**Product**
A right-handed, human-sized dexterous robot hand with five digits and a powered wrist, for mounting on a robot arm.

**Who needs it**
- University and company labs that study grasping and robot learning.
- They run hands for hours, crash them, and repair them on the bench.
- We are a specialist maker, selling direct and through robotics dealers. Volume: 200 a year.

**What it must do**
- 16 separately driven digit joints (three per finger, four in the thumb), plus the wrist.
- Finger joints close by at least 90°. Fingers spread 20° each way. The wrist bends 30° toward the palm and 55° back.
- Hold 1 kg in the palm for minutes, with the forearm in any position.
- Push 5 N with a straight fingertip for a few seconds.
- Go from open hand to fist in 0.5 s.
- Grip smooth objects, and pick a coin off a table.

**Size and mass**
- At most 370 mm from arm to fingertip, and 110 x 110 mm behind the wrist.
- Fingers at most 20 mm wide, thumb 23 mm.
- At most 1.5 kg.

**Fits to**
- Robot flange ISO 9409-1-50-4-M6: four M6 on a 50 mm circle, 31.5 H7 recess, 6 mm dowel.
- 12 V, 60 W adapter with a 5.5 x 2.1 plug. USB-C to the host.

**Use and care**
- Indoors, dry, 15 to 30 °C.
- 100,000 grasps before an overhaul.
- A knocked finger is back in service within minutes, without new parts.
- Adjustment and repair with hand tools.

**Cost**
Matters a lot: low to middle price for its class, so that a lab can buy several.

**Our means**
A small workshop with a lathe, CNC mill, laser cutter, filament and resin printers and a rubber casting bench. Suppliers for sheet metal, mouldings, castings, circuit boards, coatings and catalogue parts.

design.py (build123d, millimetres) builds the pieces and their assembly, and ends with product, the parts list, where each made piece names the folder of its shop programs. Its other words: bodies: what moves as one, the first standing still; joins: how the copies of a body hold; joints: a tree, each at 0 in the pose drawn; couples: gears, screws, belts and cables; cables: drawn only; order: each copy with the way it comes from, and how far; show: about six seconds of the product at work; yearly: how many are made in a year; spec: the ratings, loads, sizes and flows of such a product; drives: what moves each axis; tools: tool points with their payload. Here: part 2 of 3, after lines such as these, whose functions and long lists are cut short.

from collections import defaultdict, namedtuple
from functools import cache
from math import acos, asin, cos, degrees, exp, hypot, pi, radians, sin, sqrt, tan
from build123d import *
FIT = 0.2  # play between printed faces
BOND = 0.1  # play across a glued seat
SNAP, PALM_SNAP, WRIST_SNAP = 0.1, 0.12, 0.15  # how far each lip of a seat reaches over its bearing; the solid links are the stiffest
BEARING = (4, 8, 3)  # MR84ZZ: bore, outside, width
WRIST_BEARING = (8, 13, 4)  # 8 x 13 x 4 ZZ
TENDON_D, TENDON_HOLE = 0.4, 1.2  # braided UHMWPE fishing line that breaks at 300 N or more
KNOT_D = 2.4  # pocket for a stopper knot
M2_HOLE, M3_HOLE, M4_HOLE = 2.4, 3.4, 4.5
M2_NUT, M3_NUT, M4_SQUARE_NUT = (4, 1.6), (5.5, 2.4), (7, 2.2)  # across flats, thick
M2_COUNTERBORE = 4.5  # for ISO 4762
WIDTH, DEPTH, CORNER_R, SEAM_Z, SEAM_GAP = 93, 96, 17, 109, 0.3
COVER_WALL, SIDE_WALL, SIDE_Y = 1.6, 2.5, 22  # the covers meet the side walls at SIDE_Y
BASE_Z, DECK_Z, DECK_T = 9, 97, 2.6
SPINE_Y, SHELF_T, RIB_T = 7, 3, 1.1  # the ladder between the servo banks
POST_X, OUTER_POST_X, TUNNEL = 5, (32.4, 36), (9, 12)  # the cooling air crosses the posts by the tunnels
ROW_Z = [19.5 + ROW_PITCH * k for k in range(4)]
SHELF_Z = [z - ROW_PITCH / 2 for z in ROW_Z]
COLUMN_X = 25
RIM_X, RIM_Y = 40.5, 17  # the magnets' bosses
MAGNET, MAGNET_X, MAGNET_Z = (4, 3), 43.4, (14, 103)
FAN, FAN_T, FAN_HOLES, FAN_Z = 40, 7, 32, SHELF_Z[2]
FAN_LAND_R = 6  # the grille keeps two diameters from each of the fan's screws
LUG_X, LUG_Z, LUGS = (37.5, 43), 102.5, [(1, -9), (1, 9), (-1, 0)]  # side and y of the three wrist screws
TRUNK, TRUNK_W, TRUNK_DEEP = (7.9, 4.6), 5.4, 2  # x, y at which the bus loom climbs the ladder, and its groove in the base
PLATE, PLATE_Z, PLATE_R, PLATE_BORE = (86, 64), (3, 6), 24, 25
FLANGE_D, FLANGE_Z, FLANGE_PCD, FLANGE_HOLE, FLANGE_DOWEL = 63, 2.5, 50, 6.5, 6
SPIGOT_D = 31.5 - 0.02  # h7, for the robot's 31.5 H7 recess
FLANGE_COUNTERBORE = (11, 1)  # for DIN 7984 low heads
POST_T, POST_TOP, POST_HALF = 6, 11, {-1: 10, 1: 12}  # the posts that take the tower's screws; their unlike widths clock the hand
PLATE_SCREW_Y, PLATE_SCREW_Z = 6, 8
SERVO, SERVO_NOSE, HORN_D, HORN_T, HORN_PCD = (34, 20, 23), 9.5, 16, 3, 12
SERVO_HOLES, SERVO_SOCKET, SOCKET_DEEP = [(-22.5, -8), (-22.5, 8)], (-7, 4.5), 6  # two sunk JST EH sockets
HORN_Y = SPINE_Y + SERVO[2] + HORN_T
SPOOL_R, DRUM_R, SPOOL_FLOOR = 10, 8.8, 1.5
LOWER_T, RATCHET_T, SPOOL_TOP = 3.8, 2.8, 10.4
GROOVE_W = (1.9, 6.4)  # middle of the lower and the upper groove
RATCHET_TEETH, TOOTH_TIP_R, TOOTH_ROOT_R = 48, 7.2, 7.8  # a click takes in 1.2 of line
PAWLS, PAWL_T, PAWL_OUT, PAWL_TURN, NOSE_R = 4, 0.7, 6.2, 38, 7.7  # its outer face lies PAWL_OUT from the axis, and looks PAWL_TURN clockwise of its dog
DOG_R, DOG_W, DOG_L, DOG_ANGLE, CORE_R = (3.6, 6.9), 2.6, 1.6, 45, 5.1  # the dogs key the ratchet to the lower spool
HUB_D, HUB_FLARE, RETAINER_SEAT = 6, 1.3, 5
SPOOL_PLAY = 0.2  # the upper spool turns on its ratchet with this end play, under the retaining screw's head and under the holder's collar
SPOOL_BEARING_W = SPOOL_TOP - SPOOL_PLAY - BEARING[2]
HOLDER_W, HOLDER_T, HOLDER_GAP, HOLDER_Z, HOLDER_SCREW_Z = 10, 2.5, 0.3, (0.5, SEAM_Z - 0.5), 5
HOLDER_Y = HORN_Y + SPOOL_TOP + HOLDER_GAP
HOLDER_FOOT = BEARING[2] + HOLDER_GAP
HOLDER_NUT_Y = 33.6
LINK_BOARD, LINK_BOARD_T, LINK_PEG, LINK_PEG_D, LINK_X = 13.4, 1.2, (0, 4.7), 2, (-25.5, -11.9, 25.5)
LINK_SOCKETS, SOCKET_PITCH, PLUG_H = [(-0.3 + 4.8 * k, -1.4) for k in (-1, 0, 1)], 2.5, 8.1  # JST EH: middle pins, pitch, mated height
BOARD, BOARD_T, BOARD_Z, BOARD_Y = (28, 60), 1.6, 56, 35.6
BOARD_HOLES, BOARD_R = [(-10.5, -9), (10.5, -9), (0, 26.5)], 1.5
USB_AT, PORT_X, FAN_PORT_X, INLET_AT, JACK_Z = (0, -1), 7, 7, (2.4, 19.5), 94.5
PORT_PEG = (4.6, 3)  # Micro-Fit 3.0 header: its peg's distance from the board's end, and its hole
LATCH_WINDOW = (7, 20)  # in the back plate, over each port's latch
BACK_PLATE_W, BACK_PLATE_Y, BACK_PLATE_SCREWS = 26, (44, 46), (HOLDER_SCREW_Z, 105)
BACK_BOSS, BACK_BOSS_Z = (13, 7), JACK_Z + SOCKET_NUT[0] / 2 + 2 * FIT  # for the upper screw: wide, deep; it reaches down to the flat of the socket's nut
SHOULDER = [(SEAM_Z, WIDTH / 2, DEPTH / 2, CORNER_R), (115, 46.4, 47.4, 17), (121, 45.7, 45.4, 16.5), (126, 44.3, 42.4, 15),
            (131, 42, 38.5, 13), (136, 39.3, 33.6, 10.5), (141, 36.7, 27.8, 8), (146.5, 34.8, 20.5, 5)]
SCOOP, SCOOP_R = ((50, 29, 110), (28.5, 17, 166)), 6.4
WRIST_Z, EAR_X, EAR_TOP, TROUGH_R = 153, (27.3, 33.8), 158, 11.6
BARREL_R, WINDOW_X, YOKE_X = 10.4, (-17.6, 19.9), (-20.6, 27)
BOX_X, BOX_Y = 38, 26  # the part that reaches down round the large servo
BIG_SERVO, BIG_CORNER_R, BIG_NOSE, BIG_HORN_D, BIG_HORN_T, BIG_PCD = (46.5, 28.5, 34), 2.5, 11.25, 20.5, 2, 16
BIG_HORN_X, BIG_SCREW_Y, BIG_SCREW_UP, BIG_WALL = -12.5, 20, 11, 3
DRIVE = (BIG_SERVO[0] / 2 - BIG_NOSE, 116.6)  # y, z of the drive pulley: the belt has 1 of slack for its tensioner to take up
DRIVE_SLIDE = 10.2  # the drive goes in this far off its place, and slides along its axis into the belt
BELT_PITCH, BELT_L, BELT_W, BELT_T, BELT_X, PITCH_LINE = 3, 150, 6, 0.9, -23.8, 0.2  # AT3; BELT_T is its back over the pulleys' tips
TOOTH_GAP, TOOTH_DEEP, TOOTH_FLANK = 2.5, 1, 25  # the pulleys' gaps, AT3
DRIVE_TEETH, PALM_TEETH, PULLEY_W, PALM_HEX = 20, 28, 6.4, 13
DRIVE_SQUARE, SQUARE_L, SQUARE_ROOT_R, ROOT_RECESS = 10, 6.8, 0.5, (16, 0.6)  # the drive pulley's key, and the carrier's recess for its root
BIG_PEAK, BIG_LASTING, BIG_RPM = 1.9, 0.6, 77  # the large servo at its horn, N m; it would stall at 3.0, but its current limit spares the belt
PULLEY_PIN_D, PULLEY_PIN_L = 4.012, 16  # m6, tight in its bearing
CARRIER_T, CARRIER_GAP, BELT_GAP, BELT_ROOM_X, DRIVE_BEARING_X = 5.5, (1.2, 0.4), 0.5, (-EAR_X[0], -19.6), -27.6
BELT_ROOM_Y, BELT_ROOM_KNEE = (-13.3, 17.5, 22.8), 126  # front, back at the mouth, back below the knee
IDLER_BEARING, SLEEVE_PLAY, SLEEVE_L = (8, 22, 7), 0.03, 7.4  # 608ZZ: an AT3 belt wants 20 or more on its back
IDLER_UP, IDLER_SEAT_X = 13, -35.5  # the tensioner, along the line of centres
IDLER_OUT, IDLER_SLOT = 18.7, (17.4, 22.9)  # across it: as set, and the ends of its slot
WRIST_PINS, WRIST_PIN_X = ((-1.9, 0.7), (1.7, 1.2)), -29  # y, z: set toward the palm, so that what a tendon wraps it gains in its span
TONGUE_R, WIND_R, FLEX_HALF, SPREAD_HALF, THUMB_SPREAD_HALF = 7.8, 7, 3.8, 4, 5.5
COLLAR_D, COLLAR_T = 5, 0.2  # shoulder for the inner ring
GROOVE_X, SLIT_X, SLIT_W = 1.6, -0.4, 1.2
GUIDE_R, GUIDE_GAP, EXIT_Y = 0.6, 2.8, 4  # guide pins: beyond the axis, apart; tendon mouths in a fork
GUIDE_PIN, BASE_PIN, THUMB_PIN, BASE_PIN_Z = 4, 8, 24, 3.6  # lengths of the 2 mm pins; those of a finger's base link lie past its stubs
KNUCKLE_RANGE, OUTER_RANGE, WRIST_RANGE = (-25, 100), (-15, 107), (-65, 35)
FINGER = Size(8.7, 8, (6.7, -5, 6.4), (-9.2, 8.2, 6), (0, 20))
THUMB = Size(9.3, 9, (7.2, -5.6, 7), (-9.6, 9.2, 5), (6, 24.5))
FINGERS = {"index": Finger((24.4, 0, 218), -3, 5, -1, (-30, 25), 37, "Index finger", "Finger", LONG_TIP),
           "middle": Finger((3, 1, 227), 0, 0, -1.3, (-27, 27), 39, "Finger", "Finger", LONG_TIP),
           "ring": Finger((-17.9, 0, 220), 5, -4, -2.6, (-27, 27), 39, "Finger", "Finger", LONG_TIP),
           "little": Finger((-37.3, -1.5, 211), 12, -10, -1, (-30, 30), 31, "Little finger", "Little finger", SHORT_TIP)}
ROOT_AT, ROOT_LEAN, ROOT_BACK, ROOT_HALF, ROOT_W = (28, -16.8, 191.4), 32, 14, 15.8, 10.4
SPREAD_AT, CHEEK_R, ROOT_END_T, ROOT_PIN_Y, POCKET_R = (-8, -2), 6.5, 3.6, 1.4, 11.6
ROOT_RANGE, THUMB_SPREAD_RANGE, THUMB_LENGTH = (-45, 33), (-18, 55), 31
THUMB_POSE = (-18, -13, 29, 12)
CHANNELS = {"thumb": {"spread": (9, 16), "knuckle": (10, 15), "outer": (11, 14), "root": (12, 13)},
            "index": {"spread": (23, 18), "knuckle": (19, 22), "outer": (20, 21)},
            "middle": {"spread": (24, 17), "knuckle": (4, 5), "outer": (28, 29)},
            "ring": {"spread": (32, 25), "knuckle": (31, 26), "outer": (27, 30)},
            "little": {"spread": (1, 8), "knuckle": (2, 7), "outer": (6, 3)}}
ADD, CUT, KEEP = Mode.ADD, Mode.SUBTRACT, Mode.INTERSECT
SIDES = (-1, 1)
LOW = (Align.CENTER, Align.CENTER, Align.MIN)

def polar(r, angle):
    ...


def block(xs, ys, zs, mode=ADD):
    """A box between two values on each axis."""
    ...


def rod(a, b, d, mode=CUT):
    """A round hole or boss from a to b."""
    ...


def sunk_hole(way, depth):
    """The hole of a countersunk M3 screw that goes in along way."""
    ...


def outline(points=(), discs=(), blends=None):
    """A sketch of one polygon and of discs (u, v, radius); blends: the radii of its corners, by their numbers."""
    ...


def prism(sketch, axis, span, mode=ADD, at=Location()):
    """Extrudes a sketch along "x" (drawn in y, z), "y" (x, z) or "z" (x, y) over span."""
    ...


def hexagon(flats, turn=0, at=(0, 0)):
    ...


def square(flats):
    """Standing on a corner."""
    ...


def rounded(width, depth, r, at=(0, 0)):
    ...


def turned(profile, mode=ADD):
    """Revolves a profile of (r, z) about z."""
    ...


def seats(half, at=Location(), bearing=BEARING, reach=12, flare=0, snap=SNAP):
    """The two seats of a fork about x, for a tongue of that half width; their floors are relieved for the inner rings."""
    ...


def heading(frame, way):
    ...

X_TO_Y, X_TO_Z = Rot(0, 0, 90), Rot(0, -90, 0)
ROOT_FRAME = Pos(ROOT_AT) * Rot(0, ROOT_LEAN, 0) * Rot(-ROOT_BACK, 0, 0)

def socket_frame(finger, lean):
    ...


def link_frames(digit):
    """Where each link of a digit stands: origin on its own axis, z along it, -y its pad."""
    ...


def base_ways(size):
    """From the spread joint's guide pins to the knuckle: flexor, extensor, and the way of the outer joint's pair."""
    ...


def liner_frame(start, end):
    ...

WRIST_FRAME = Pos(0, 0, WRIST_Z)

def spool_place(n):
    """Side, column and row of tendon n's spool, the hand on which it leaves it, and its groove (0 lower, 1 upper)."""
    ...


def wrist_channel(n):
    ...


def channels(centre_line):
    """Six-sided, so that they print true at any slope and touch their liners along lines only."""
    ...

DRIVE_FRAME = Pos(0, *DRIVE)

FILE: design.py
CENTRES = Vector(0, WRIST_Z) - Vector(DRIVE)
ACROSS = CENTRES.normalized().rotate(Axis.Z, 90)
IDLER_TILT = degrees(asin(-CENTRES.normalized().X))
IDLER_WAY = 45  # it comes up this far beside the belt, to the slack end of its slot
ALONG_X = Rot(0, 90, 0)


def idler(out=IDLER_OUT, up=IDLER_UP):
    """y, z of the tensioner, which stands in front of the belt."""
    return tuple(Vector(DRIVE) + CENTRES.normalized() * up + ACROSS * out)[:2]


def idler_slot(width, square=False):
    """What a round or square part of the tensioner sweeps from end to end of its slot."""
    with BuildSketch() as sketch:
        with Locations(idler(sum(IDLER_SLOT) / 2)):
            (Rectangle if square else SlotOverall)(IDLER_SLOT[1] - IDLER_SLOT[0] + width, width, rotation=IDLER_TILT)
    return sketch.sketch


def tip_r(teeth):
    return teeth * BELT_PITCH / (2 * pi) - PITCH_LINE


def pulley_teeth(teeth):
    r, slope = tip_r(teeth), tan(radians(TOOTH_FLANK))
    mouth = sqrt(r * r - (TOOTH_GAP / 2) ** 2)
    flank = [(u, TOOTH_GAP / 2 + (u - mouth) * slope) for u in (r - TOOTH_DEEP, r + 0.2)]
    with BuildSketch() as sketch:
        Circle(r)
        with PolarLocations(0, teeth):
            Polygon(*[(u, -v) for u, v in flank], *flank[::-1], align=None, mode=CUT)
    return sketch.sketch


@cache
def make_palm_pulley():
    with BuildPart() as part:
        prism(pulley_teeth(PALM_TEETH), "z", (0, PULLEY_W))
        prism(hexagon(PALM_HEX + BOND, 90), "z", (0, PULLEY_W), CUT)
        chamfer(part.faces().sort_by(Axis.Z)[-1].inner_wires()[0].edges(), 0.4)
    return part.part


PULLEY_PIN_X = DRIVE_BEARING_X - BEARING[2]


@cache
def make_drive_pulley():
    # From the bearing's side: teeth that slide into the belt, and a square that keys into the carrier, which is its flange; the pin runs on through the square
    r = tip_r(DRIVE_TEETH)
    with BuildPart() as part:
        prism(pulley_teeth(DRIVE_TEETH), "z", (0, PULLEY_W))
        turned([(r - 0.5, 0), (r + 0.1, 0), (r + 0.1, 0.6)], CUT)
        prism(square(DRIVE_SQUARE), "z", (PULLEY_W, PULLEY_W + SQUARE_L))
        fillet(part.faces().filter_by(Plane.XY).sort_by(Axis.Z)[-2].inner_wires()[0].edges(), SQUARE_ROOT_R)
        chamfer(part.edges().group_by(Axis.Z)[-1], 0.4)
        rod((0, 0, 0), (0, 0, PULLEY_PIN_X + PULLEY_PIN_L - (BELT_X - PULLEY_W / 2)), BEARING[0] + BOND / 2)
    return part.part


CARRIER_L = BIG_HORN_X - (BELT_X + PULLEY_W / 2)


@cache
def make_pulley_carrier():
    with BuildPart() as part:
        Cylinder(BIG_HORN_D / 2, CARRIER_L, align=LOW)
        prism(square(DRIVE_SQUARE + BOND), "z", (CARRIER_L - SQUARE_L - FIT, CARRIER_L), CUT)
        rod((0, 0, CARRIER_L - ROOT_RECESS[1]), (0, 0, CARRIER_L), ROOT_RECESS[0])
        with BuildSketch(Plane.XY.offset(CARRIER_T)):  # the heads' counterbores are open to the rim
            with PolarLocations(BIG_HORN_D / 2, 4, 45):
                SlotCenterToCenter(BIG_HORN_D - BIG_PCD, M2_COUNTERBORE)
        extrude(amount=CARRIER_L - CARRIER_T, mode=CUT)
        with PolarLocations(BIG_PCD / 2, 4, 45):
            Hole(M2_HOLE / 2, CARRIER_L)
    return part.part


def belt_loop(more):
    """The belt's face, more from its toothed side: round both pulleys, and pressed in by the tensioner's bearing."""
    back = -(IDLER_BEARING[1] / 2 + BELT_T - more)
    wheels = [(Vector(DRIVE), tip_r(DRIVE_TEETH) + more), (Vector(0, WRIST_Z), tip_r(PALM_TEETH) + more), (Vector(idler()), back)]
    runs = []
    for (a, ra), (b, rb) in zip(wheels, wheels[1:] + wheels[:1]):
        out = (b - a).normalized().rotate(Axis.Z, -degrees(acos((ra - rb) / (b - a).length)))
        runs.append((a + out * ra, b + out * rb))
    with BuildSketch() as sketch:
        with BuildLine():
            for (a, b), (c, _) in zip(runs, runs[1:] + runs[:1]):
                Line(a, b)
                TangentArc(b, c, tangent=b - a)
        make_face()
    return sketch.sketch


@cache
def make_timing_belt():
    with BuildPart() as part:
        prism(belt_loop(BELT_T), "x", (BELT_X - BELT_W / 2, BELT_X + BELT_W / 2))
        prism(belt_loop(0), "x", (BELT_X - BELT_W, BELT_X + BELT_W), CUT)
    return part.part


# ---------------------------------------------------------------- wrist housing, tower and covers

INSIDE = COVER_WALL + FIT
BIG_FACE_X = BIG_HORN_X + BIG_HORN_T
BIG_BACK_X = BIG_FACE_X + BIG_SERVO[2]
IDLER_NUT_X = BELT_ROOM_X[0] - M4_SQUARE_NUT[1] - FIT


def footprint(inset=0):
    return rounded(WIDTH - 2 * inset, DEPTH - 2 * inset, CORNER_R - inset)


def magnet_holes(y, way, heights):
    with Locations([(s * MAGNET_X, y, z) for s in SIDES for z in heights]):
        rod((0, 0, 0), (0, way * MAGNET[1], 0), MAGNET[0] + 0.1)


def nut_slot(axis, span, at, toward, nut=M3_NUT):
    # A pocket for a hexagon nut that slides in from the side, as far as toward
    flats, way = nut[0] + FIT, Vector(toward) - Vector(at)
    across = way.normalized().rotate(Axis.Z, 90) * flats / 2
    back = Vector(at) - way.normalized() * flats / sqrt(3)
    shoulder = Vector(at) - way.normalized() * flats / sqrt(12)
    prism(outline([tuple(p)[:2] for p in (back, shoulder + across, Vector(toward) + across, Vector(toward) - across, shoulder - across)]), axis, span, CUT)


def scoop(sx, sy):
    """The hollow beside each ear, which draws the shoulder's corner to a point: a spindle laid along it."""
    low, top = (Vector(sx * x, sy * y, z) for x, y, z in SCOOP)
    length = (top - low).length
    arc = Edge.make_three_point_arc((0.5, 0, 0), (SCOOP_R, 0, length / 2), (0.5, 0, length))
    rim = Wire([arc, *Wire.make_polygon([arc @ 1, (0, 0, length), (0, 0, 0), arc @ 0], close=False).edges()])
    return Solid.revolve(Face(rim), 360, Axis.Z).moved(Plane(low, x_dir=Vector(0, 0, 1) - (top - low) * (top - low).Z / length**2, z_dir=top - low).location)

@cache
def wrist_blank():
    length, high, _ = BIG_SERVO
    with BuildPart() as part:
        loft([Plane.XY.offset(z) * rounded(2 * x, 2 * y, r) for z, x, y, r in SHOULDER])
        top_z, top_x = SHOULDER[-1][:2]
        for s in SIDES:
            ear = outline([(s * EAR_X[0], top_z - 1), (s * (top_x - 0.1), top_z - 1), (s * (top_x - 0.1), top_z), (s * EAR_X[1], top_z + 6), (s * EAR_X[1], EAR_TOP), (s * EAR_X[0], EAR_TOP)],
                          blends={3: 20, 4: 1})
            with BuildPart():
                prism(outline([(-14.5, top_z - 1), (14.5, top_z - 1), (10.4, EAR_TOP - 3), (8, EAR_TOP), (-8, EAR_TOP), (-10.4, EAR_TOP - 3)], blends=dict.fromkeys((2, 3, 4, 5), 3)), "x", (s * 20, s * 40))
                prism(ear, "y", (-20, 20), KEEP)
        add([scoop(sx, sy) for sx in SIDES for sy in SIDES], mode=CUT)
        # the box that stands on the tower's deck, and the ledges behind the covers' upper edges
        block((-WIDTH / 2, WIDTH / 2), (-SIDE_Y, SIDE_Y), (DECK_Z, SEAM_Z))
        block((-BOX_X, BOX_X), (-BOX_Y, BOX_Y), (DECK_Z, SEAM_Z))
        for sy in SIDES:
            block((-31, 31), (sy * (HOLDER_Y - 1.6), sy * (DEPTH / 2 - INSIDE)), (SEAM_Z - 4, SEAM_Z))
            for sx in SIDES:
                block((sx * (COLUMN_X - HOLDER_W / 2 - 2 * FIT), sx * WIDTH), (sy * (HOLDER_Y - 2 * FIT), sy * DEPTH), (DECK_Z, SEAM_Z), CUT)
            magnet_holes(sy * SIDE_Y, -sy, MAGNET_Z[1:])
        block((-BACK_PLATE_W / 2 - FIT, BACK_PLATE_W / 2 + FIT), (BACK_PLATE_Y[0], DEPTH), (DECK_Z, SEAM_Z), CUT)
        block((-BACK_BOSS[0] / 2, BACK_BOSS[0] / 2), (BACK_PLATE_Y[0] - BACK_BOSS[1], BACK_PLATE_Y[0]), (BACK_BOSS_Z, SEAM_Z))
        rod((0, BACK_PLATE_Y[0], BACK_PLATE_SCREWS[1]), (0, BACK_PLATE_Y[0] - BACK_BOSS[1], BACK_PLATE_SCREWS[1]), M3_HOLE)
        nut_slot("y", (BACK_PLATE_Y[0] - 5, BACK_PLATE_Y[0] - 2.4), (0, BACK_PLATE_SCREWS[1]), (0, DECK_Z))
        for s, y in LUGS:
            block((s * (LUG_X[0] - FIT), s * (LUG_X[1] + FIT)), (y - 4.5 - FIT, y + 4.5 + FIT), (DECK_Z, LUG_Z + 4.3), CUT)
            with Locations((s * WIDTH / 2, y, LUG_Z)):
                sunk_hole((-s, 0, 0), 11)
        # the pivot
        rod((-EAR_X[0], 0, WRIST_Z), (EAR_X[0], 0, WRIST_Z), 2 * TROUGH_R)
        prism(outline([(-5, -12), (5, -12), (0.8, -3.8), (-0.8, -3.8)]), "x", (WINDOW_X[0] + 0.4, WINDOW_X[1] - 0.4), at=WRIST_FRAME)  # parts the two tendon rows
        block((WINDOW_X[0] + 0.4, WINDOW_X[0] + 1.15), (-TROUGH_R, 0), (WRIST_Z - 12, top_z))  # its stay
        seats(EAR_X[0], WRIST_FRAME, WRIST_BEARING, snap=WRIST_SNAP)
        # rooms for the large servo, its carrier and the belt
        roof = DRIVE[1] + high / 2 + FIT
        prism(rounded(length + 2 * FIT, 2 * (roof - DECK_Z), BIG_CORNER_R + FIT, (0, DECK_Z)), "x", (BIG_FACE_X, BIG_BACK_X + DRIVE_SLIDE + FIT), CUT)
        for gap, end in zip(CARRIER_GAP, (BIG_FACE_X - BIG_WALL, BIG_FACE_X)):  # narrower in the wall that the servo is screwed to
            r = BIG_HORN_D / 2 + gap
            prism(outline([(-r, -20), (r, -20), (r, 0), (-r, 0)], [(0, 0, r)]), "x", (BELT_X + PULLEY_W / 2 - 0.5, end), CUT, DRIVE_FRAME)
        (front, mouth, back), r = BELT_ROOM_Y, IDLER_BEARING[1] / 2 + BELT_GAP
        room = [(back, DECK_Z - 1), (back, BELT_ROOM_KNEE), (mouth, top_z + 0.5), (front, top_z + 0.5), (front, DECK_Z - 1)]
        way_in = [idler(out, up) for out, up in ((0, IDLER_UP), (IDLER_SLOT[1] + r, IDLER_UP), (IDLER_SLOT[1] + r, IDLER_UP - IDLER_WAY), (0, IDLER_UP - IDLER_WAY))]
        prism(outline(room) + outline(way_in) + idler_slot(2 * r), "x", BELT_ROOM_X, CUT)
        floor, r = DRIVE_BEARING_X - BEARING[2] - FIT, BEARING[1] / 2
        seat = outline([(floor - FIT, 0), (floor - FIT, r - 1), (floor, r - 1), (floor, r), (BELT_ROOM_X[0] - 0.4, r), (BELT_ROOM_X[0], r + 0.4), (BELT_ROOM_X[0], 0)])
        add(Solid.revolve(seat.face(), 360, Axis.X).moved(DRIVE_FRAME), mode=CUT)
        # the tensioner slides in a slot, and its screw clamps the wall between washer and square nut
        prism(idler_slot(9.4), "x", (-WIDTH / 2, IDLER_SEAT_X), CUT)
        prism(idler_slot(M4_HOLE - 0.2), "x", (IDLER_SEAT_X, IDLER_NUT_X), CUT)
        prism(idler_slot(M4_SQUARE_NUT[0] + FIT, True), "x", (IDLER_NUT_X, BELT_ROOM_X[0]), CUT)
        for s in SIDES:
            # the servo's screws draw it home from the horn's side
            at = Vector(BIG_FACE_X, s * BIG_SCREW_Y, DRIVE[1] + BIG_SCREW_UP)
            rod(at, at - (BIG_WALL, 0, 0), 2.9)
            rod(at - (BIG_WALL, 0, 0), at - (WIDTH / 2, 0, 0), 5.2)
    return part.part


@cache
def make_wrist_housing():
    with BuildPart() as part:
        add(wrist_blank().cut(channels(wrist_channel)))
    return part.part


LINK_PLACES = [(x, z + SHELF_T / 2 - 1) for z in SHELF_Z for x in LINK_X]
WALL_X = WIDTH / 2 - SIDE_WALL
PLATE_SCREWS = [(s, t * PLATE_SCREW_Y) for s in SIDES for t in SIDES]  # side, y
FAN_SCREWS = [(y * FAN_HOLES / 2, FAN_Z + z * FAN_HOLES / 2) for y in SIDES for z in SIDES]


def grille():
    with BuildSketch() as sketch:
        with Locations((0, FAN_Z)):
            Circle(FAN / 2 - 1.5)
            with GridLocations(4, 1, 9, 1):
                Rectangle(1.4, FAN, mode=CUT)
        with Locations(FAN_SCREWS):
            Circle(FAN_LAND_R, mode=CUT)
    return sketch.sketch


def pin_room():
    """Under a connector board's soldered pins."""
    (left, y), (right, _) = LINK_SOCKETS[0], LINK_SOCKETS[-1]
    return rounded(right - left + 2.2, 2 * SOCKET_PITCH + 2.2, 0.5, ((left + right) / 2, y))


def holder_seat(width, y, nut):
    """In the base's rim: the notch for a bar that stands on it, its screw hole and its nut."""
    block((-width / 2 - 0.1, width / 2 + 0.1), (y, DEPTH), (0, BASE_Z), CUT)
    rod((0, y, HOLDER_SCREW_Z), (0, nut - 2.5, HOLDER_SCREW_Z), M3_HOLE)
    nut_slot("y", (nut, nut + M3_NUT[1] + FIT), (0, HOLDER_SCREW_Z), (0, BASE_Z))


BOTH_WAYS = (Location(), Rot(0, 0, 180))


@cache
def make_motor_tower():
    under_deck, half = DECK_Z - DECK_T, LINK_BOARD / 2 + FIT
    with BuildPart() as part:
        with BuildPart():  # the ladder that carries the servos and the connector boards
            block((-OUTER_POST_X[1], OUTER_POST_X[1]), (-SPINE_Y, SPINE_Y), (BASE_Z, under_deck))
            for low, high in zip([z + SHELF_T / 2 for z in SHELF_Z], [z - SHELF_T / 2 for z in SHELF_Z[1:]] + [under_deck]):
                with Locations(*BOTH_WAYS):
                    block((POST_X, OUTER_POST_X[0]), (-SPINE_Y, SPINE_Y), (low, high), CUT)
            with Locations([(s * sum(OUTER_POST_X) / 2, 0, z) for z in SHELF_Z[1:] for s in SIDES]):
                Box(OUTER_POST_X[1] - OUTER_POST_X[0], 2 * SPINE_Y + 8, RIB_T)
            with Locations([(0, 0, z) for z in ROW_Z]):
                prism(rounded(*TUNNEL, 2), "x", (-OUTER_POST_X[1], OUTER_POST_X[1]), CUT)
            with Locations([(s * (COLUMN_X + x), 0, z + up) for z in ROW_Z for s in SIDES for x, up in SERVO_HOLES]):
                rod((0, -SPINE_Y, 0), (0, SPINE_Y, 0), 1.7)
            with Locations([(x, 0, z) for x, z in LINK_PLACES]):
                block((-half, half), (-SPINE_Y, SPINE_Y), (0, 2), CUT)
                prism(pin_room(), "z", (-SHELF_T, 0), CUT)
            with Locations([(x + LINK_PEG[0], LINK_PEG[1], z) for x, z in LINK_PLACES]):
                r = (LINK_PEG_D - BOND) / 2
                add(Solid.revolve(Plane.XZ * outline([(0, 0), (r, 0), (r, 1.5), (r - 0.3, 2), (0, 2)]).face(), 360, Axis.Z))
            block((POST_X, TRUNK[0] + TRUNK_W / 2), (TRUNK[1] - 2.6, SPINE_Y), (BASE_Z, ROW_Z[-1]), CUT)  # the loom is laid in from the back
        with BuildPart():  # the side walls with the fans' grilles
            with Locations(*BOTH_WAYS):
                block((WALL_X, WIDTH / 2), (-SIDE_Y, SIDE_Y), (BASE_Z, DECK_Z))
                with Locations([(0, s * (RIM_Y + SIDE_Y) / 2) for s in SIDES]):
                    block((RIM_X, WALL_X), ((RIM_Y - SIDE_Y) / 2, (SIDE_Y - RIM_Y) / 2), (BASE_Z, MAGNET_Z[0] + 3.2))
                prism(grille(), "x", (WALL_X, WIDTH / 2), CUT)
                with Locations([(WIDTH / 2, y, z) for y, z in FAN_SCREWS]):
                    sunk_hole((-1, 0, 0), SIDE_WALL)
            for s in SIDES:
                magnet_holes(s * SIDE_Y, -s, MAGNET_Z[:1])
        with BuildPart():  # the deck, with a cable hole and the lugs for the wrist's nuts
            block((-WALL_X, WALL_X), (-SIDE_Y, SIDE_Y), (under_deck, DECK_Z))
            block((BIG_BACK_X - 4, BIG_BACK_X + 8), (-7, 3), (under_deck, DECK_Z), CUT)
            with Locations([Pos(0, y, LUG_Z) * BOTH_WAYS[s < 0] for s, y in LUGS]):
                block(LUG_X, (-4.5, 4.5), (DECK_Z - LUG_Z, 4))
                rod((LUG_X[0], 0, 0), (LUG_X[1], 0, 0), M3_HOLE)
                nut_slot("x", (LUG_X[1] - 2, LUG_X[1] - 2 - M3_NUT[1] - FIT), (0, 0), (0, 5))
        with BuildPart():  # the base, with the arm plate's recess
            prism(footprint(INSIDE), "z", (0, BASE_Z))
            block((-WIDTH / 2, WIDTH / 2), (-SIDE_Y, SIDE_Y), (0, BASE_Z))
            prism(rounded(PLATE[0] + FIT, PLATE[1] + FIT, PLATE_R + FIT / 2), "z", (0, PLATE_Z[1]), CUT)
            with PolarLocations(FLANGE_PCD / 2, 4, 45):
                Cylinder(FLANGE_COUNTERBORE[0] / 2, BASE_Z, align=LOW, mode=CUT)
            for s, wide in POST_HALF.items():
                end = PLATE[0] / 2 + FIT / 2
                block((s * end, s * WIDTH / 2), (-wide - 2, wide + 2), (BASE_Z, POST_TOP + 2))
                block((s * (PLATE[0] / 2 - POST_T - FIT), s * end), (-wide - FIT, wide + FIT), (PLATE_Z[1], BASE_Z), CUT)
            with Locations([(x, 0, 0) for x in LINK_X]):
                prism(pin_room(), "z", (0, BASE_Z), CUT)
            with Locations([turn * Pos(s * COLUMN_X, 0) for turn in BOTH_WAYS for s in SIDES]):
                holder_seat(HOLDER_W, HOLDER_Y - HOLDER_FOOT, HOLDER_NUT_Y)
            holder_seat(BACK_PLATE_W, BACK_PLATE_Y[0], BACK_PLATE_Y[0] - 5)
        for s, y in PLATE_SCREWS:
            with Locations((s * WIDTH / 2, y, PLATE_SCREW_Z)):
                sunk_hole((-s, 0, 0), (WIDTH - PLATE[0]) / 2)
        block((TRUNK[0] - TRUNK_W / 2, TRUNK[0] + TRUNK_W / 2), (TRUNK[1] - 2.6, BACK_PLATE_Y[0] - 2), (BASE_Z - TRUNK_DEEP, BASE_Z), CUT)  # for the bus loom
    return part.part


def cover_shell():
    """A cover as it stands at the back."""
    edge = SIDE_Y + 0.1
    with BuildPart() as part:
        prism(footprint(), "z", (0, SEAM_Z - SEAM_GAP))
        chamfer(part.edges().group_by(Axis.Z)[-1], 0.4)
        prism(footprint(COVER_WALL), "z", (0, SEAM_Z), CUT)
        block((-WIDTH, WIDTH), (edge, DEPTH), (0, SEAM_Z), KEEP)
        for s in SIDES:
            for z in MAGNET_Z:
                boss = [(s * (WIDTH / 2 - 1), z + 3.2), (s * RIM_X, z + 3.2), (s * RIM_X, z - 2), (s * (WIDTH / 2 - 1), max(z - 7, BASE_Z + 0.4))]
                prism(outline(boss), "y", (edge, edge + MAGNET[1] + 1.4))
        magnet_holes(edge, 1, MAGNET_Z)
    return part.part


@cache
def make_front_cover():
    return cover_shell()


def usb_window():
    return rounded(13.4, 8, 3, (-USB_AT[0], BOARD_Z + USB_AT[1]))  # for a USB-C plug's 12.35 x 6.5 grip


@cache
def make_back_cover():
    with BuildPart() as part:
        add(cover_shell())
        prism(usb_window(), "y", (DEPTH / 2 - 3, DEPTH / 2), CUT)
        rod((0, DEPTH / 2 - 3, JACK_Z), (0, DEPTH / 2, JACK_Z), 11)
    return part.part


@cache
def make_back_plate():
    inner, outer = BACK_PLATE_Y
    with BuildPart() as part:
        prism(rounded(BACK_PLATE_W, SEAM_Z - 1, 1.5, (0, SEAM_Z / 2)), "y", BACK_PLATE_Y)
        for u, v in BOARD_HOLES:
            rod((-u, BOARD_Y + BOARD_T, BOARD_Z + v), (-u, inner, BOARD_Z + v), 4.6, ADD)
            rod((-u, BOARD_Y + BOARD_T, BOARD_Z + v), (-u, inner - 0.6, BOARD_Z + v), 1.7)
        prism(usb_window(), "y", BACK_PLATE_Y, CUT)
        for s in SIDES:
            prism(rounded(*LATCH_WINDOW, 1.5, (s * PORT_X, BOARD_Z - BOARD[1] / 2 - 2)), "y", BACK_PLATE_Y, CUT)
        rod((0, inner, JACK_Z), (0, outer, JACK_Z), 8.2)
        with Locations([(0, outer, z) for z in BACK_PLATE_SCREWS]):
            sunk_hole((0, -1, 0), outer - inner)
    return part.part


@cache
def make_arm_plate():
    """It is bolted to the robot first; the hand is then set over it, and held by four screws from the sides."""
    end = PLATE[0] / 2
    with BuildPart() as part:  # tool side of ISO 9409-1-50-4-M6
        prism(rounded(*PLATE, PLATE_R), "z", (PLATE_Z[0], POST_TOP))
        block((POST_T - end, end - POST_T), (-PLATE[1], PLATE[1]), (PLATE_Z[1], POST_TOP), CUT)
        for s, wide in POST_HALF.items():
            for t in SIDES:
                block((0, s * end), (t * wide, t * PLATE[1]), (PLATE_Z[1], POST_TOP), CUT)
        turned([(0, 0), (SPIGOT_D / 2 - 0.3, 0), (SPIGOT_D / 2, 0.3), (SPIGOT_D / 2, FLANGE_Z), (FLANGE_D / 2, FLANGE_Z), (FLANGE_D / 2, PLATE_Z[0]), (0, PLATE_Z[0])])
        with Locations((0, 0, PLATE_Z[1])):
            Hole(PLATE_BORE / 2)
            with Locations((0, FLANGE_PCD / 2)):
                Hole(FLANGE_DOWEL / 2)
            with PolarLocations(FLANGE_PCD / 2, 4, 45):
                CounterBoreHole(FLANGE_HOLE / 2, FLANGE_COUNTERBORE[0] / 2, FLANGE_COUNTERBORE[1])
        for s, y in PLATE_SCREWS:  # M3
            rod((s * end, y, PLATE_SCREW_Z), (s * (end - POST_T), y, PLATE_SCREW_Z), 3)
    return part.part


HOLDER_PEG_D, HOLDER_PEG_L, HOLDER_FOOT_END = BEARING[0] - 0.03, HOLDER_FOOT - 0.3, BASE_Z - 0.2


@cache
def make_spool_holder():
    # Lying flat: x along the forearm, pegs up
    top = HOLDER_T + HOLDER_FOOT
    with BuildPart() as part:
        block(HOLDER_Z, (-HOLDER_W / 2, HOLDER_W / 2), (0, HOLDER_T))
        block((HOLDER_Z[0], HOLDER_FOOT_END), (-HOLDER_W / 2, HOLDER_W / 2), (HOLDER_T, top))
        with Locations([(z, 0, HOLDER_T) for z in ROW_Z]):
            Cylinder(COLLAR_D / 2, HOLDER_GAP, align=LOW)
            Cylinder(HOLDER_PEG_D / 2, HOLDER_PEG_L, align=LOW)
        chamfer(part.edges().filter_by(GeomType.CIRCLE).group_by(Axis.Z)[-1], 0.3)
        with Locations((HOLDER_SCREW_Z, 0, 0)):
            sunk_hole((0, 0, 1), top)
    return part.part


# ---------------------------------------------------------------- spools


def drum(w):
    """A groove about w, with flanks that print without support."""
    return [(SPOOL_R, w - 1.3), (DRUM_R, w - 0.9), (DRUM_R, w + 0.3), (SPOOL_R, w + 1.4)]


def dogs(play=0):
    with BuildSketch() as sketch:
        with PolarLocations(sum(DOG_R) / 2, PAWLS, DOG_ANGLE):
            Rectangle(DOG_R[1] - DOG_R[0] + 2 * play, DOG_W + play)
    return sketch.sketch


@cache
def make_lower_spool():
    with BuildPart() as part:
        turned([(0, 0), (SPOOL_R, 0), *drum(GROOVE_W[0]), (SPOOL_R, LOWER_T), (0, LOWER_T)])
        with Locations((0, 0, LOWER_T)):
            Hole(M2_HOLE / 2)
            with PolarLocations(HORN_PCD / 2, 4):
                CounterBoreHole(M2_HOLE / 2 - 0.1, 2, LOWER_T - SPOOL_FLOOR)
        prism(dogs(FIT), "z", (LOWER_T - DOG_L - FIT, LOWER_T), CUT)
        prism(hexagon(M2_NUT[0] + 0.1, 15), "z", (0, M2_NUT[1] + 0.3), CUT)
        rod((0, -HORN_PCD / 2, GROOVE_W[0] + 0.2), (0, -SPOOL_R, GROOVE_W[0] + 0.2), 0.9)  # the knot lies in the fourth screw hole
    return part.part


# Seen from outside, an upper spool's tendon pulls it anticlockwise. The pawls point clockwise: they hold that pull, and click as the line is wound in.
PAWL_ANGLE = DOG_ANGLE - PAWL_TURN
NOSE_ANGLE = PAWL_ANGLE - degrees(acos(PAWL_OUT / NOSE_R))


@cache
def make_ratchet():
    nose, inner = sqrt(NOSE_R**2 - PAWL_OUT**2), PAWL_OUT - PAWL_T
    with BuildPart() as part:
        with BuildSketch():
            Circle(CORE_R)
            add(dogs())
            with PolarLocations(0, PAWLS, PAWL_ANGLE):
                Polygon((PAWL_OUT, -nose), (PAWL_OUT, 3.2), (inner, 3.2), (inner, -nose * inner / PAWL_OUT), align=None)
        extrude(amount=RATCHET_T)
        prism(dogs(), "z", (-DOG_L, 0))
        r = HUB_D / 2 + 0.15
        turned([(0, 0), (r, 0), (r, RATCHET_T - HUB_FLARE + 0.1), (r + HUB_FLARE - 0.1, RATCHET_T), (0, RATCHET_T)], CUT)
    return part.part


@cache
def make_upper_spool():
    step, rim, roof = 360 / RATCHET_TEETH, LOWER_T + FIT, LOWER_T + RATCHET_T + FIT
    seat_w, hub = SPOOL_BEARING_W, HUB_D / 2
    groove = [(r, 2 * GROOVE_W[1] - w) for r, w in drum(GROOVE_W[1])[::-1]]
    with BuildPart() as part:
        turned([(0, rim), (SPOOL_R, rim), *groove, (SPOOL_R, SPOOL_TOP - 0.3), (SPOOL_R - 0.3, SPOOL_TOP), (0, SPOOL_TOP)])
        prism(outline([polar(r, NOSE_ANGLE - 0.5 + k * step) for k in range(RATCHET_TEETH) for r in (TOOTH_TIP_R, TOOTH_ROOT_R)]), "z", (rim, roof), CUT)
        turned([(0, LOWER_T), (hub, LOWER_T), (hub, roof - HUB_FLARE), (hub + HUB_FLARE, roof), (0, roof)])
        r = BEARING[1] / 2
        turned([(0, 0), (M2_HOLE / 2, 0), (M2_HOLE / 2, RETAINER_SEAT), (2.05, RETAINER_SEAT), (2.05, seat_w - 1.8), (r - 0.15, seat_w),
                (r, seat_w), (r, SPOOL_TOP - 0.3), (r + 0.3, SPOOL_TOP), (0, SPOOL_TOP)], CUT)
        with Locations((0, 0, SPOOL_TOP)), PolarLocations(6.4, 2):  # the knot's pocket, and its twin for the tensioning key
            Hole(KNOT_D / 2, SPOOL_TOP - roof - 0.8)
        rod((6.4, 0, GROOVE_W[1] + 2.3), (SPOOL_R, 0, GROOVE_W[1] + 0.2), 0.9)
    return part.part


# ---------------------------------------------------------------- boards


@cache
def make_interface_board():
    with BuildPart() as part:
        prism(rounded(*BOARD, BOARD_R), "z", (0, BOARD_T))
        with Locations([(*at, BOARD_T) for at in BOARD_HOLES]):
            Hole(M2_HOLE / 2)
        with Locations([(s * PORT_X, PORT_PEG[0] - BOARD[1] / 2, BOARD_T) for s in SIDES]):
            Hole(PORT_PEG[1] / 2)
        with Locations([(s * INLET_AT[0], INLET_AT[1], BOARD_T) for s in SIDES]):
            Hole(0.8)
    return part.part


@cache
def make_connector_board():
    with BuildPart() as part:
        Box(LINK_BOARD, LINK_BOARD, LINK_BOARD_T, align=LOW)
        with Locations((*LINK_PEG, LINK_BOARD_T)):
            Hole(LINK_PEG_D / 2)
    return part.part


# ---------------------------------------------------------------- bought parts


def ring(bore, outside, width):
    with BuildPart() as part:
        Cylinder(outside / 2, width, align=LOW)
        Cylinder(bore / 2, width, align=LOW, mode=CUT)
    return part.part


def bearing_ring(bearing, outer):
    bore, outside, width = bearing
    split = bore + (outside - bore) * 0.36
    return ring(split + 0.2, outside, width) if outer else ring(bore, split, width)


def screw(d, length, head):
    """head: its profile (r, z) from the shank to the top; then a hexagon socket."""
    top = head[-1][1]
    with BuildPart() as part:
        turned([(0, -length), (d * 0.38, -length), (d / 2, d * 0.12 - length), *head, (0, top)])
        prism(hexagon(d * 0.7), "z", (top - d * 0.5, top), CUT)
    return part.part


def cap_screw(d, length):
    r = {2: 1.9, 2.5: 2.25, 4: 3.5}[d]
    return screw(d, length, [(d / 2, 0), (r, 0), (r, d)])


def sunk_screw(length):
    return screw(3, length, [(1.5, -1.86), (3.36, 0)])


def tapping_screw(length):
    with BuildPart() as part:
        turned([(0, -length), (0.2, -length), (1.1, 1.76 - length), (1.1, 0), (2.1, 0), (2.1, 1.06), (1.4, 1.8), (0, 1.8)])
        with Locations((0, 0, 1.8)), PolarLocations(0, 2, 0, 180):
            Box(2.2, 0.5, 1.8, mode=CUT)
    return part.part


def nut(d, flats, thick, sides=6):
    with BuildPart() as part:
        prism(Rot(0, 0, 45) * square(flats) if sides == 4 else hexagon(flats), "z", (0, thick))
        Cylinder(d / 2, thick, align=LOW, mode=CUT)
    return part.part


def dowel(d, length):
    with BuildPart() as part:
        turned([(0, 0), (d * 0.4, 0), (d / 2, d / 10), (d / 2, length - d / 10), (d * 0.4, length), (0, length)])
    return part.part


def make_power_socket():
    with BuildPart() as part:
        turned([(0, -13), (3.25, -13), (3.25, -8), (4, -8), (4, 0), (5, 0), (5, 2), (2.85, 2), (2.85, -7), (1, -7), (1, 0.5), (0, 0.5)])
    return part.part


def make_small_servo_case():
    """z runs out of the horn, whose face is the origin."""
    length, width, deep = SERVO
    back = -HORN_T - deep
    with BuildPart() as part:
        prism(rounded(length, width, 1.2, (SERVO_NOSE - length / 2, 0)), "z", (back, -HORN_T))
        rod((0, 0, -HORN_T), (0, 0, -HORN_T - 6), 6.1)
        with Locations([*SERVO_HOLES, *[(SERVO_NOSE - 2, y) for _, y in SERVO_HOLES]]):
            rod((0, 0, 0), (0, 0, back), M2_HOLE)
        with Locations([(SERVO_SOCKET[0], s * SERVO_SOCKET[1], back) for s in SIDES]):  # two keyed bus sockets
            prism(outline([(-5, -2), (5, -2), (5, 1), (3.5, 1), (3.5, 2), (-3.5, 2), (-3.5, 1), (-5, 1)]), "z", (0, SOCKET_DEEP), CUT)
    return part.part


def make_small_servo_horn():
    with BuildPart() as part:
        turned([(0, 0), (HORN_D / 2, 0), (HORN_D / 2, 0.1 - HORN_T), (3, 0.1 - HORN_T), (3, -HORN_T - 5.9), (0, -HORN_T - 5.9)])
        with PolarLocations(HORN_PCD / 2, 4):
            Hole(1, HORN_T)
    return part.part


BIG_HOLES = [(-DRIVE[0] + s * BIG_SCREW_Y, t * BIG_SCREW_UP) for s in SIDES for t in SIDES]
BIG_BACK = -BIG_HORN_T - BIG_SERVO[2]


def make_large_servo_case():
    with BuildPart() as part:
        prism(rounded(*BIG_SERVO[:2], BIG_CORNER_R, (-DRIVE[0], 0)), "z", (BIG_BACK, -BIG_HORN_T))
        turned([(0, 0), (BIG_HORN_D / 2 + FIT, 0), (BIG_HORN_D / 2 + FIT, -4), (4.05, -4), (4.05, -12), (0, -12)], CUT)
        with Locations(BIG_HOLES):
            rod((0, 0, -BIG_HORN_T), (0, 0, -BIG_HORN_T - 6.5), 2.5)
        block((-DRIVE[0] - 7, -DRIVE[0] + 3), (0, 4), (BIG_BACK, BIG_BACK + 2), CUT)
    return part.part


def make_large_servo_horn():
    with BuildPart() as part:
        turned([(0, 0), (BIG_HORN_D / 2, 0), (BIG_HORN_D / 2, -3.9), (4, -3.9), (4, -11.9), (0, -11.9)])
        with PolarLocations(BIG_PCD / 2, 4, 45):
            Hole(1, 3.9)
    return part.part


def make_fan():
    """It blows toward -z, out past its struts."""
    with BuildPart() as part:
        prism(rounded(FAN, FAN, 3), "z", (0, FAN_T))
        Cylinder(FAN / 2 - 1, FAN_T, align=LOW, mode=CUT)
        with GridLocations(FAN_HOLES, FAN_HOLES, 2, 2):
            Cylinder(1.5, FAN_T, align=LOW, mode=CUT)
        Cylinder(FAN / 4, FAN_T - 0.5, align=LOW)
        with PolarLocations(FAN / 4, 4, 45):
            Box(FAN / 2 - 1, 1.6, 1, align=LOW)
        with Locations((0, 0, 3.9)), PolarLocations(13.6, 9):
            Box(8.6, 6.4, 0.6, rotation=(38, 0, 0))
    return part.part


# ---------------------------------------------------------------- the copies, and the order in which they go together

places, bodies = defaultdict(list), defaultdict(list, forearm=[])
joins, joints, couples, drives, groups = [], [], [], [], []
UP, DOWN = (0, 0, 1), (0, 0, -1)

# As on a human hand, some joints reach their ends only when their neighbours have moved aside.
THUMB_OUT = {"thumb root": 45, "thumb spread": 15}
MAKE_ROOM = {"index knuckle": THUMB_OUT, "index outer": THUMB_OUT, "thumb knuckle": {"thumb spread": 45, "thumb root": 20}, "thumb root": {"thumb spread": 30},
             "index spread": {"little spread": 38, "ring spread": 27, "middle spread": 24}, "middle spread": {"index spread": -35, "little spread": 38, "ring spread": 27},
             "ring spread": {"index spread": -35, "middle spread": -27, "little spread": 38}, "little spread": {"index spread": -35, "middle spread": -27, "ring spread": -24}}


def put(piece, at, body="forearm"):
    places[piece].append(at)
    bodies[body].append(name := f"{piece}-{len(places[piece])}")
    return name


def facing(at, z, x=None):
    return Plane(at, x_dir=x, z_dir=z).location


def step(copies, way=None, travel=20):
    copies = [copies] if isinstance(copies, str) else list(copies)
    return {"put": copies} if way is None else {"put": copies, "from": list(way), "travel": travel}


def group(name, steps):
    groups.append({"group": name, "steps": steps})
    return "@" + name


def bearings(frame, half, link, body, fork_link, fork_body, kind="Joint bearing"):
    """A joint's two bearings: pressed on the stubs along x, and snapped into the fork."""
    steps = []
    for s in SIDES:
        at = frame * Rot(0, 90 * s, 0) * Pos(0, 0, half + COLLAR_T)
        inner, outer = put(kind + " inner", at, body), put(kind + " outer", at, fork_body)
        joins.extend([[inner, link, "press"], [outer, fork_link, "snap"]])
        steps.append(step([inner, outer], heading(at, UP), 8))
    return steps


def pins(piece, frames, link, body, travel, way=None):
    """Glued dowels; they go in from their own -z, or sideways from way."""
    names = [put(piece, at, body) for at in frames]
    joins.extend([name, link, "glue"] for name in names)
    return [step(names, way or heading(frames[0], DOWN), travel)]


def guide_pins(piece, frame, start, link, body):
    return pins(piece, [frame * Pos(start, s * GUIDE_GAP / 2, GUIDE_R) * ALONG_X for s in SIDES], link, body, 12, heading(frame, DOWN))


def hinge(name, on, moves, frame, axis, span=None, drawn=0):
    joints.append({"name": name, "type": "hinge", "on": on, "moves": moves, "at": list(frame.position), "axis": list(heading(frame, axis))})
    if span:
        joints[-1]["range"] = [a - drawn for a in span]
    if name in MAKE_ROOM:
        joints[-1]["after"] = MAKE_ROOM[name]


palm = put("Palm body", Location(), "palm")
hinge("wrist", "forearm", "palm", WRIST_FRAME, (1, 0, 0), WRIST_RANGE)

def build_digit(digit):
    """Places one digit, and returns it as a group with the way from which it snaps into the palm."""
    frames, thumb = link_frames(digit), digit == "thumb"
    finger, size = FINGERS.get(digit), THUMB if thumb else FINGER
    names = dict.fromkeys(frames, "Thumb") if thumb else {"base": "Finger", "proximal": finger.proximal, "distal": finger.distal}
    body = {k: f"{digit} {k}" for k in frames}
    link = {k: put(f"{names[k]} {k} link", frames[k], body[k]) for k in frames}
    skin = {k: put(f"{names[k]} {k} skin", frames[k], body[k]) for k in ("proximal", "distal")}
    joins.extend([[skin["proximal"], link["proximal"], "press"], [skin["distal"], link["distal"], "snap"]])  # the nail catches in the cap's window
    base, proximal, distal = frames["base"], frames["proximal"], frames["distal"]
    tip = group(f"{digit} tip", [step(link["distal"]), step(skin["distal"], heading(distal, (0, -0.25, 1)), 45),
                                 *bearings(distal, FLEX_HALF, link["distal"], body["distal"], link["proximal"], body["proximal"])])
    outer = group(f"{digit} links", [step(link["proximal"]), *guide_pins("Guide pin", proximal, SLIT_X - GUIDE_PIN / 2, link["proximal"], body["proximal"]),
                                     step(skin["proximal"], heading(proximal, DOWN), 45), step(tip, heading(proximal, UP)),
                                     *bearings(proximal, FLEX_HALF, link["proximal"], body["proximal"], link["base"], body["base"])])
    steps = [step(link["base"])]
    for way in base_ways(size)[:2]:
        at = base * liner_frame(*way)
        joins.append([liner := put("Short liner", at, body["base"]), link["base"], "press"])
        steps.append(step(liner, heading(at, UP), 30))
    if thumb:
        root = frames["root"]
        steps += guide_pins("Base pin", base * X_TO_Y, -BASE_PIN / 2, link["base"], body["base"]) + [step(outer, heading(base, UP))]
        steps += bearings(base * X_TO_Y, THUMB_SPREAD_HALF, link["base"], body["base"], link["root"], body["root"])
        rest = group("thumb with base", steps)
        beds = [root * Pos(s * GUIDE_GAP / 2, ROOT_PIN_Y, ROOT_HALF - ROOT_END_T - THUMB_PIN - BOND / 2) for s in SIDES]
        steps = [step(link["root"]), *pins("Thumb pin", beds, link["root"], body["root"], 10, heading(root, (0, 1, 0))),
                 step(rest, heading(root, (0, -1, 0))), *bearings(root * X_TO_Z, ROOT_HALF, link["root"], body["root"], palm, "palm")]
        hinge("thumb root", "palm", body["root"], root, UP, ROOT_RANGE, THUMB_POSE[0])
        hinge("thumb spread", body["root"], body["base"], base, (0, 1, 0), THUMB_SPREAD_RANGE, THUMB_POSE[1])
        way = heading(ROOT_FRAME, (0, -1, 0))
    else:
        steps += pins("Base pin", [base * Pos(s * GUIDE_GAP / 2, -SPREAD_HALF, BASE_PIN_Z) * Rot(-90, 0, 0) for s in SIDES], link["base"], body["base"], 16)
        steps += [step(outer, heading(base, UP)), *bearings(base * X_TO_Y, SPREAD_HALF, link["base"], body["base"], palm, "palm")]
        hinge(f"{digit} spread", "palm", body["base"], base, (0, -1, 0), finger.spread, finger.splay - finger.lean)
        way = heading(socket_frame(finger, finger.splay), UP)
    hinge(f"{digit} knuckle", body["base"], body["proximal"], proximal, (1, 0, 0), KNUCKLE_RANGE, THUMB_POSE[2] * thumb)
    hinge(f"{digit} outer", body["proximal"], body["distal"], distal, (1, 0, 0), OUTER_RANGE, THUMB_POSE[3] * thumb)
    return step(group(digit, steps), way, 40)


digits = [build_digit(d) for d in ("middle", "ring", "index", "little", "thumb")]
pad = put("Palm skin", Location(), "palm")
palm_pulley = put("Palm pulley", WRIST_FRAME * Pos(BELT_X - PULLEY_W / 2) * ALONG_X, "palm")
housing = put("Wrist housing", Location())
belt = put("Timing belt", Location())
joins += [[pad, palm, "snap"], [palm_pulley, palm, "glue"]]  # the hexagon carries the torque, and epoxy fills its play
hand = group("hand", [step(palm), *pins("Wrist pin", [WRIST_FRAME * Pos(WRIST_PIN_X, *at) * ALONG_X for at in WRIST_PINS], palm, "palm", 60),
                      *digits[:4], step(pad, (0, -1, 0)), digits[4], step(palm_pulley, (-1, 0, 0)), step(belt, (-1, 0, 0)),
                      *bearings(WRIST_FRAME, EAR_X[0], palm, "palm", housing, "forearm", "Wrist bearing")])

# The wrist's drive
BIG_FRAME = facing((BIG_HORN_X, *DRIVE), (-1, 0, 0), (0, 1, 0))
big_servo = [put("Large servo case", BIG_FRAME), put("Large servo horn", BIG_FRAME, "wrist pulley")]
carrier = put("Pulley carrier", BIG_FRAME, "wrist pulley")
carrier_screws = [put("Carrier screw", BIG_FRAME * Pos(*polar(BIG_PCD / 2, 45 + 90 * k), CARRIER_T), "wrist pulley") for k in range(4)]
drive_pulley = put("Drive pulley", facing((BELT_X - PULLEY_W / 2, *DRIVE), (1, 0, 0), (0, 1, 0)), "wrist pulley")
pin_frame = DRIVE_FRAME * Pos(PULLEY_PIN_X) * ALONG_X
pulley_pin = put("Pulley pin", pin_frame, "wrist pulley")
support = [put("Joint bearing inner", pin_frame, "wrist pulley"), put("Joint bearing outer", pin_frame)]
joins += [[support[0], pulley_pin, "press"], [support[1], housing, "press"], [pulley_pin, drive_pulley, "glue"], [drive_pulley, carrier, "glue"]]  # epoxy beds the pin and the square
pin_with_bearing = group("pulley pin", [step(pulley_pin), step(support, (-1, 0, 0))])  # pressed while the bare pin stands on the anvil
wrist_drive = group("wrist drive", [step(big_servo), *(step(part, (-1, 0, 0)) for part in (carrier, carrier_screws, drive_pulley, pin_with_bearing))])
hinge("wrist pulley", "forearm", "wrist pulley", DRIVE_FRAME, (1, 0, 0))
couples.append({"follows": "wrist pulley", "drive": "wrist", "between": [drive_pulley, palm_pulley], "belt": belt})
# The belt pulls 63 N at the servo's lasting torque and 199 N at its current limit; an unlimited stall would pull 314 N. Ten teeth are in mesh, and bear 242 N (AT3 GEN III: 40.4 N a tooth and cm); its cords bear 330 N.
WRIST_RATIO = PALM_TEETH / DRIVE_TEETH
drives.append({"joint": "wrist", "by": big_servo, "rated": round(BIG_LASTING * WRIST_RATIO, 2), "peak": round(BIG_PEAK * WRIST_RATIO, 2), "speed": round(6 * BIG_RPM / WRIST_RATIO)})


def magnets(y, way, heights, host):
    names = [put("Magnet", facing((s * MAGNET_X, y, z), (0, way, 0))) for s in SIDES for z in heights]
    joins.extend([name, host, "glue"] for name in names)
    return step(names, (0, -way, 0), 30)


def nut_at(at, way):
    """An M3 nut on its screw's line, with a corner pointing down its slot."""
    return put("Nut M3", facing(at, way, UP))


def on_idler(x, way=1):
    return facing((x, *idler()), (way, 0, 0), (0, ACROSS.X, ACROSS.Y))


# The tensioner: a ball bearing rolls on the belt's back; its sleeve is the longer, and keeps the outer ring off the walls
IDLER_X = sum(BELT_ROOM_X) / 2
sleeve = put("Tensioner sleeve", on_idler(IDLER_X - SLEEVE_L / 2))
idler_rings = [put(f"Tensioner bearing {part}", on_idler(IDLER_X - IDLER_BEARING[2] / 2), body) for part, body in (("inner", "forearm"), ("outer", "wrist idler"))]
joins.append([idler_rings[0], sleeve, "glue"])
roller = group("tensioner roller", [step(sleeve), step(idler_rings, (1, 0, 0))])
hinge("wrist idler", "forearm", "wrist idler", on_idler(IDLER_X), UP)
couples.append({"follows": "wrist idler", "drive": "wrist", "between": [idler_rings[1], palm_pulley], "belt": belt, "crossed": True})

# The palm brings the belt down with it, and the drive slides into the hanging loop. The tensioner follows from below, once the servo's screws are in.
wrist_steps = [step(housing), *(magnets(s * SIDE_Y, -s, MAGNET_Z[1:], housing) for s in SIDES)]
wrist_steps += [{"put": [hand], "path": [[0, 0, EAR_TOP - WRIST_Z + 1], [0, CENTRES.X * 1.2, CENTRES.Y * 1.2]]},
                {"put": [wrist_drive], "path": [[DRIVE_SLIDE, 0, 0], [0, 0, -40]]},
                step([put("Large servo screw", facing((BIG_FACE_X - BIG_WALL, s * BIG_SCREW_Y, DRIVE[1] + BIG_SCREW_UP), (-1, 0, 0))) for s in SIDES], (-1, 0, 0), 45),
                {"put": [put("Tensioner nut", on_idler(IDLER_NUT_X))], "path": [[5, 0, 0], [0, 0, -50]]},
                {"put": [roller], "path": [[0, way.X, way.Y] for way in (ACROSS * (IDLER_SLOT[1] - IDLER_OUT), CENTRES.normalized() * -IDLER_WAY)]},
                step(put("Tensioner washer", on_idler(IDLER_SEAT_X, -1)), (-1, 0, 0)), step(put("Tensioner screw", on_idler(IDLER_SEAT_X - 0.8, -1)), (-1, 0, 0), 35),
                step(nut_at((0, BACK_PLATE_Y[0] - 4.8, BACK_PLATE_SCREWS[1]), (0, 1, 0)), DOWN)]
wrist = group("wrist", wrist_steps)

# The tower
tower = put("Motor tower", Location())
order = [step(tower)]
order.append(step([nut_at((s * (LUG_X[1] - 2), y, LUG_Z), (-s, 0, 0)) for s, y in LUGS]
                  + [nut_at((x * COLUMN_X, s * (HOLDER_NUT_Y + FIT), HOLDER_SCREW_Z), (0, s, 0)) for x in SIDES for s in SIDES]
                  + [nut_at((0, BACK_PLATE_Y[0] - 4.8, BACK_PLATE_SCREWS[0]), (0, 1, 0))], UP))
order += [magnets(s * SIDE_Y, -s, MAGNET_Z[:1], tower) for s in SIDES]
for s, struts in ((-1, FAN_T - WALL_X), (1, WALL_X)):  # both blow toward +x: in at one grille, through the ladder and round the servos, out at the other
    order += [step(put("Fan", facing((struts, 0, FAN_Z), (-1, 0, 0), UP)), (0, -1, 0), 70),
              step([put("Screw M3x8", facing((s * WIDTH / 2, y, z), (s, 0, 0))) for y, z in FAN_SCREWS], (s, 0, 0))]
link_boards = [put("Connector board", Pos(x, 0, z)) for x, z in LINK_PLACES]
joins += [[name, tower, "glue"] for name in link_boards]
order += [{"put": link_boards[k::len(LINK_X)], "path": [[0, 0, 2.6], [0, -55, 0]]} for k in range(len(LINK_X))]

# Sixteen servos, each with the spool of one joint
TENDON_RATIO = WIND_R / (DRUM_R + TENDON_D / 2)
fitting = {s: defaultdict(list) for s in SIDES}
for digit, pairs in CHANNELS.items():
    for joint, pair in pairs.items():
        name, (side, column, row, hand_of_first, _) = f"{digit} {joint}", spool_place(pair[0])
        at, out, spool = facing((column * COLUMN_X, side * HORN_Y, ROW_Z[row]), (0, side, 0), (column, 0, 0)), (0, side, 0), f"{name} spool"
        servo, lower = [put("Small servo case", at), put("Small servo horn", at, spool)], put("Lower spool", at, spool)
        unit = group(f"{name} servo", [step(lower), step(put("Spool nut", at * Pos(0, 0, 0.3) * Rot(0, 0, 15), spool), (0, -side, 0)), step(servo, (0, -side, 0)),
                                       step([put("Horn screw", at * Pos(*polar(HORN_PCD / 2, 90 * k), SPOOL_FLOOR), spool) for k in range(3)], out),
                                       step(put("Ratchet", at * Pos(0, 0, LOWER_T), spool), out)])
        order.append(step(unit, out, 45))
        top = at * Pos(0, 0, SPOOL_BEARING_W)
        upper, rings = put("Upper spool", at, spool), [put("Joint bearing inner", top), put("Joint bearing outer", top, spool)]
        joins.append([rings[1], upper, "press"])
        fitting[side]["screws"] += [put("Small servo screw", at * Pos(*hole, -HORN_T)) for hole in SERVO_HOLES]
        fitting[side]["upper"].append(upper)
        fitting[side]["retainers"].append(put("Retaining screw", at * Pos(0, 0, RETAINER_SEAT + SPOOL_PLAY), spool))  # with thread lock: seated, then backed off half a turn
        fitting[side]["bearings"].append(step(rings, out))
        hinge(spool, "forearm", spool, at, UP)
        flexes = -1 if joint == "root" else 1  # the way in which the first tendon of the pair turns its joint
        couples.append({"follows": spool, "drive": name, "ratio": TENDON_RATIO * flexes * hand_of_first * side, "cable": True})
        drives.append({"joint": name, "by": servo, "rated": 0.14, "peak": 0.71, "speed": 500})  # 0.92 N m and 65 rpm through 9:7
order += [step(fitting[s]["screws"], (0, s, 0), 40) for s in SIDES]
order.append(step(wrist, UP, 30))
order += [step([put("Screw M3x10", facing((s * WIDTH / 2, y, LUG_Z), (s, 0, 0))) for k, y in LUGS if k == s], (s, 0, 0)) for s in SIDES]
for s in SIDES:
    out = (0, s, 0)
    order += [step(fitting[s]["upper"], out), step(fitting[s]["retainers"], out), *fitting[s]["bearings"],
              step([put("Spool holder", facing((x * COLUMN_X, s * (HOLDER_Y + HOLDER_T), 0), (0, -s, 0), UP)) for x in SIDES], out),
              step([put("Screw M3x14", facing((x * COLUMN_X, s * (HOLDER_Y + HOLDER_T), HOLDER_SCREW_Z), out)) for x in SIDES], out)]

# Back plate, arm plate and covers
BOARD_FRAME, BACK, FRONT = facing((0, BOARD_Y, BOARD_Z), (0, 1, 0), (-1, 0, 0)), (0, 1, 0), (0, -1, 0)
back_plate = group("back plate", [step(put("Back plate", Location())), step(put("Power socket", facing((0, BACK_PLATE_Y[1], JACK_Z), BACK)), BACK),
                                  step(put("Socket nut", facing((0, BACK_PLATE_Y[0], JACK_Z), FRONT, (1, 0, 0))), FRONT), step(put("Interface board", BOARD_FRAME), FRONT),
                                  step([put("Board screw", BOARD_FRAME * Pos(*at) * Rot(180, 0, 0)) for at in BOARD_HOLES], FRONT)])
order += [step(back_plate, BACK), step([put("Screw M3x8", facing((0, BACK_PLATE_Y[1], z), BACK)) for z in BACK_PLATE_SCREWS], BACK),
          step(put("Arm plate", Location()), DOWN)]
order += [step([put("Screw M3x8", facing((s * WIDTH / 2, y, PLATE_SCREW_Z), (s, 0, 0))) for k, y in PLATE_SCREWS if k == s], (s, 0, 0)) for s in SIDES]
for s, piece in ((-1, "Front cover"), (1, "Back cover")):
    cover = put(piece, BOTH_WAYS[s < 0])
    order.append(step(group(piece.lower(), [step(cover), magnets(s * (SIDE_Y + 0.1), s, MAGNET_Z, cover)]), (0, s, 0), 35))
    first = len(places["Magnet"]) - 3
    mates = [f"Magnet-{k + 2 * (s > 0)}" for k in (5, 1, 6, 2)]
    joins += [[f"Magnet-{first + k}", mate, "magnet"] for k, mate in enumerate(mates)]
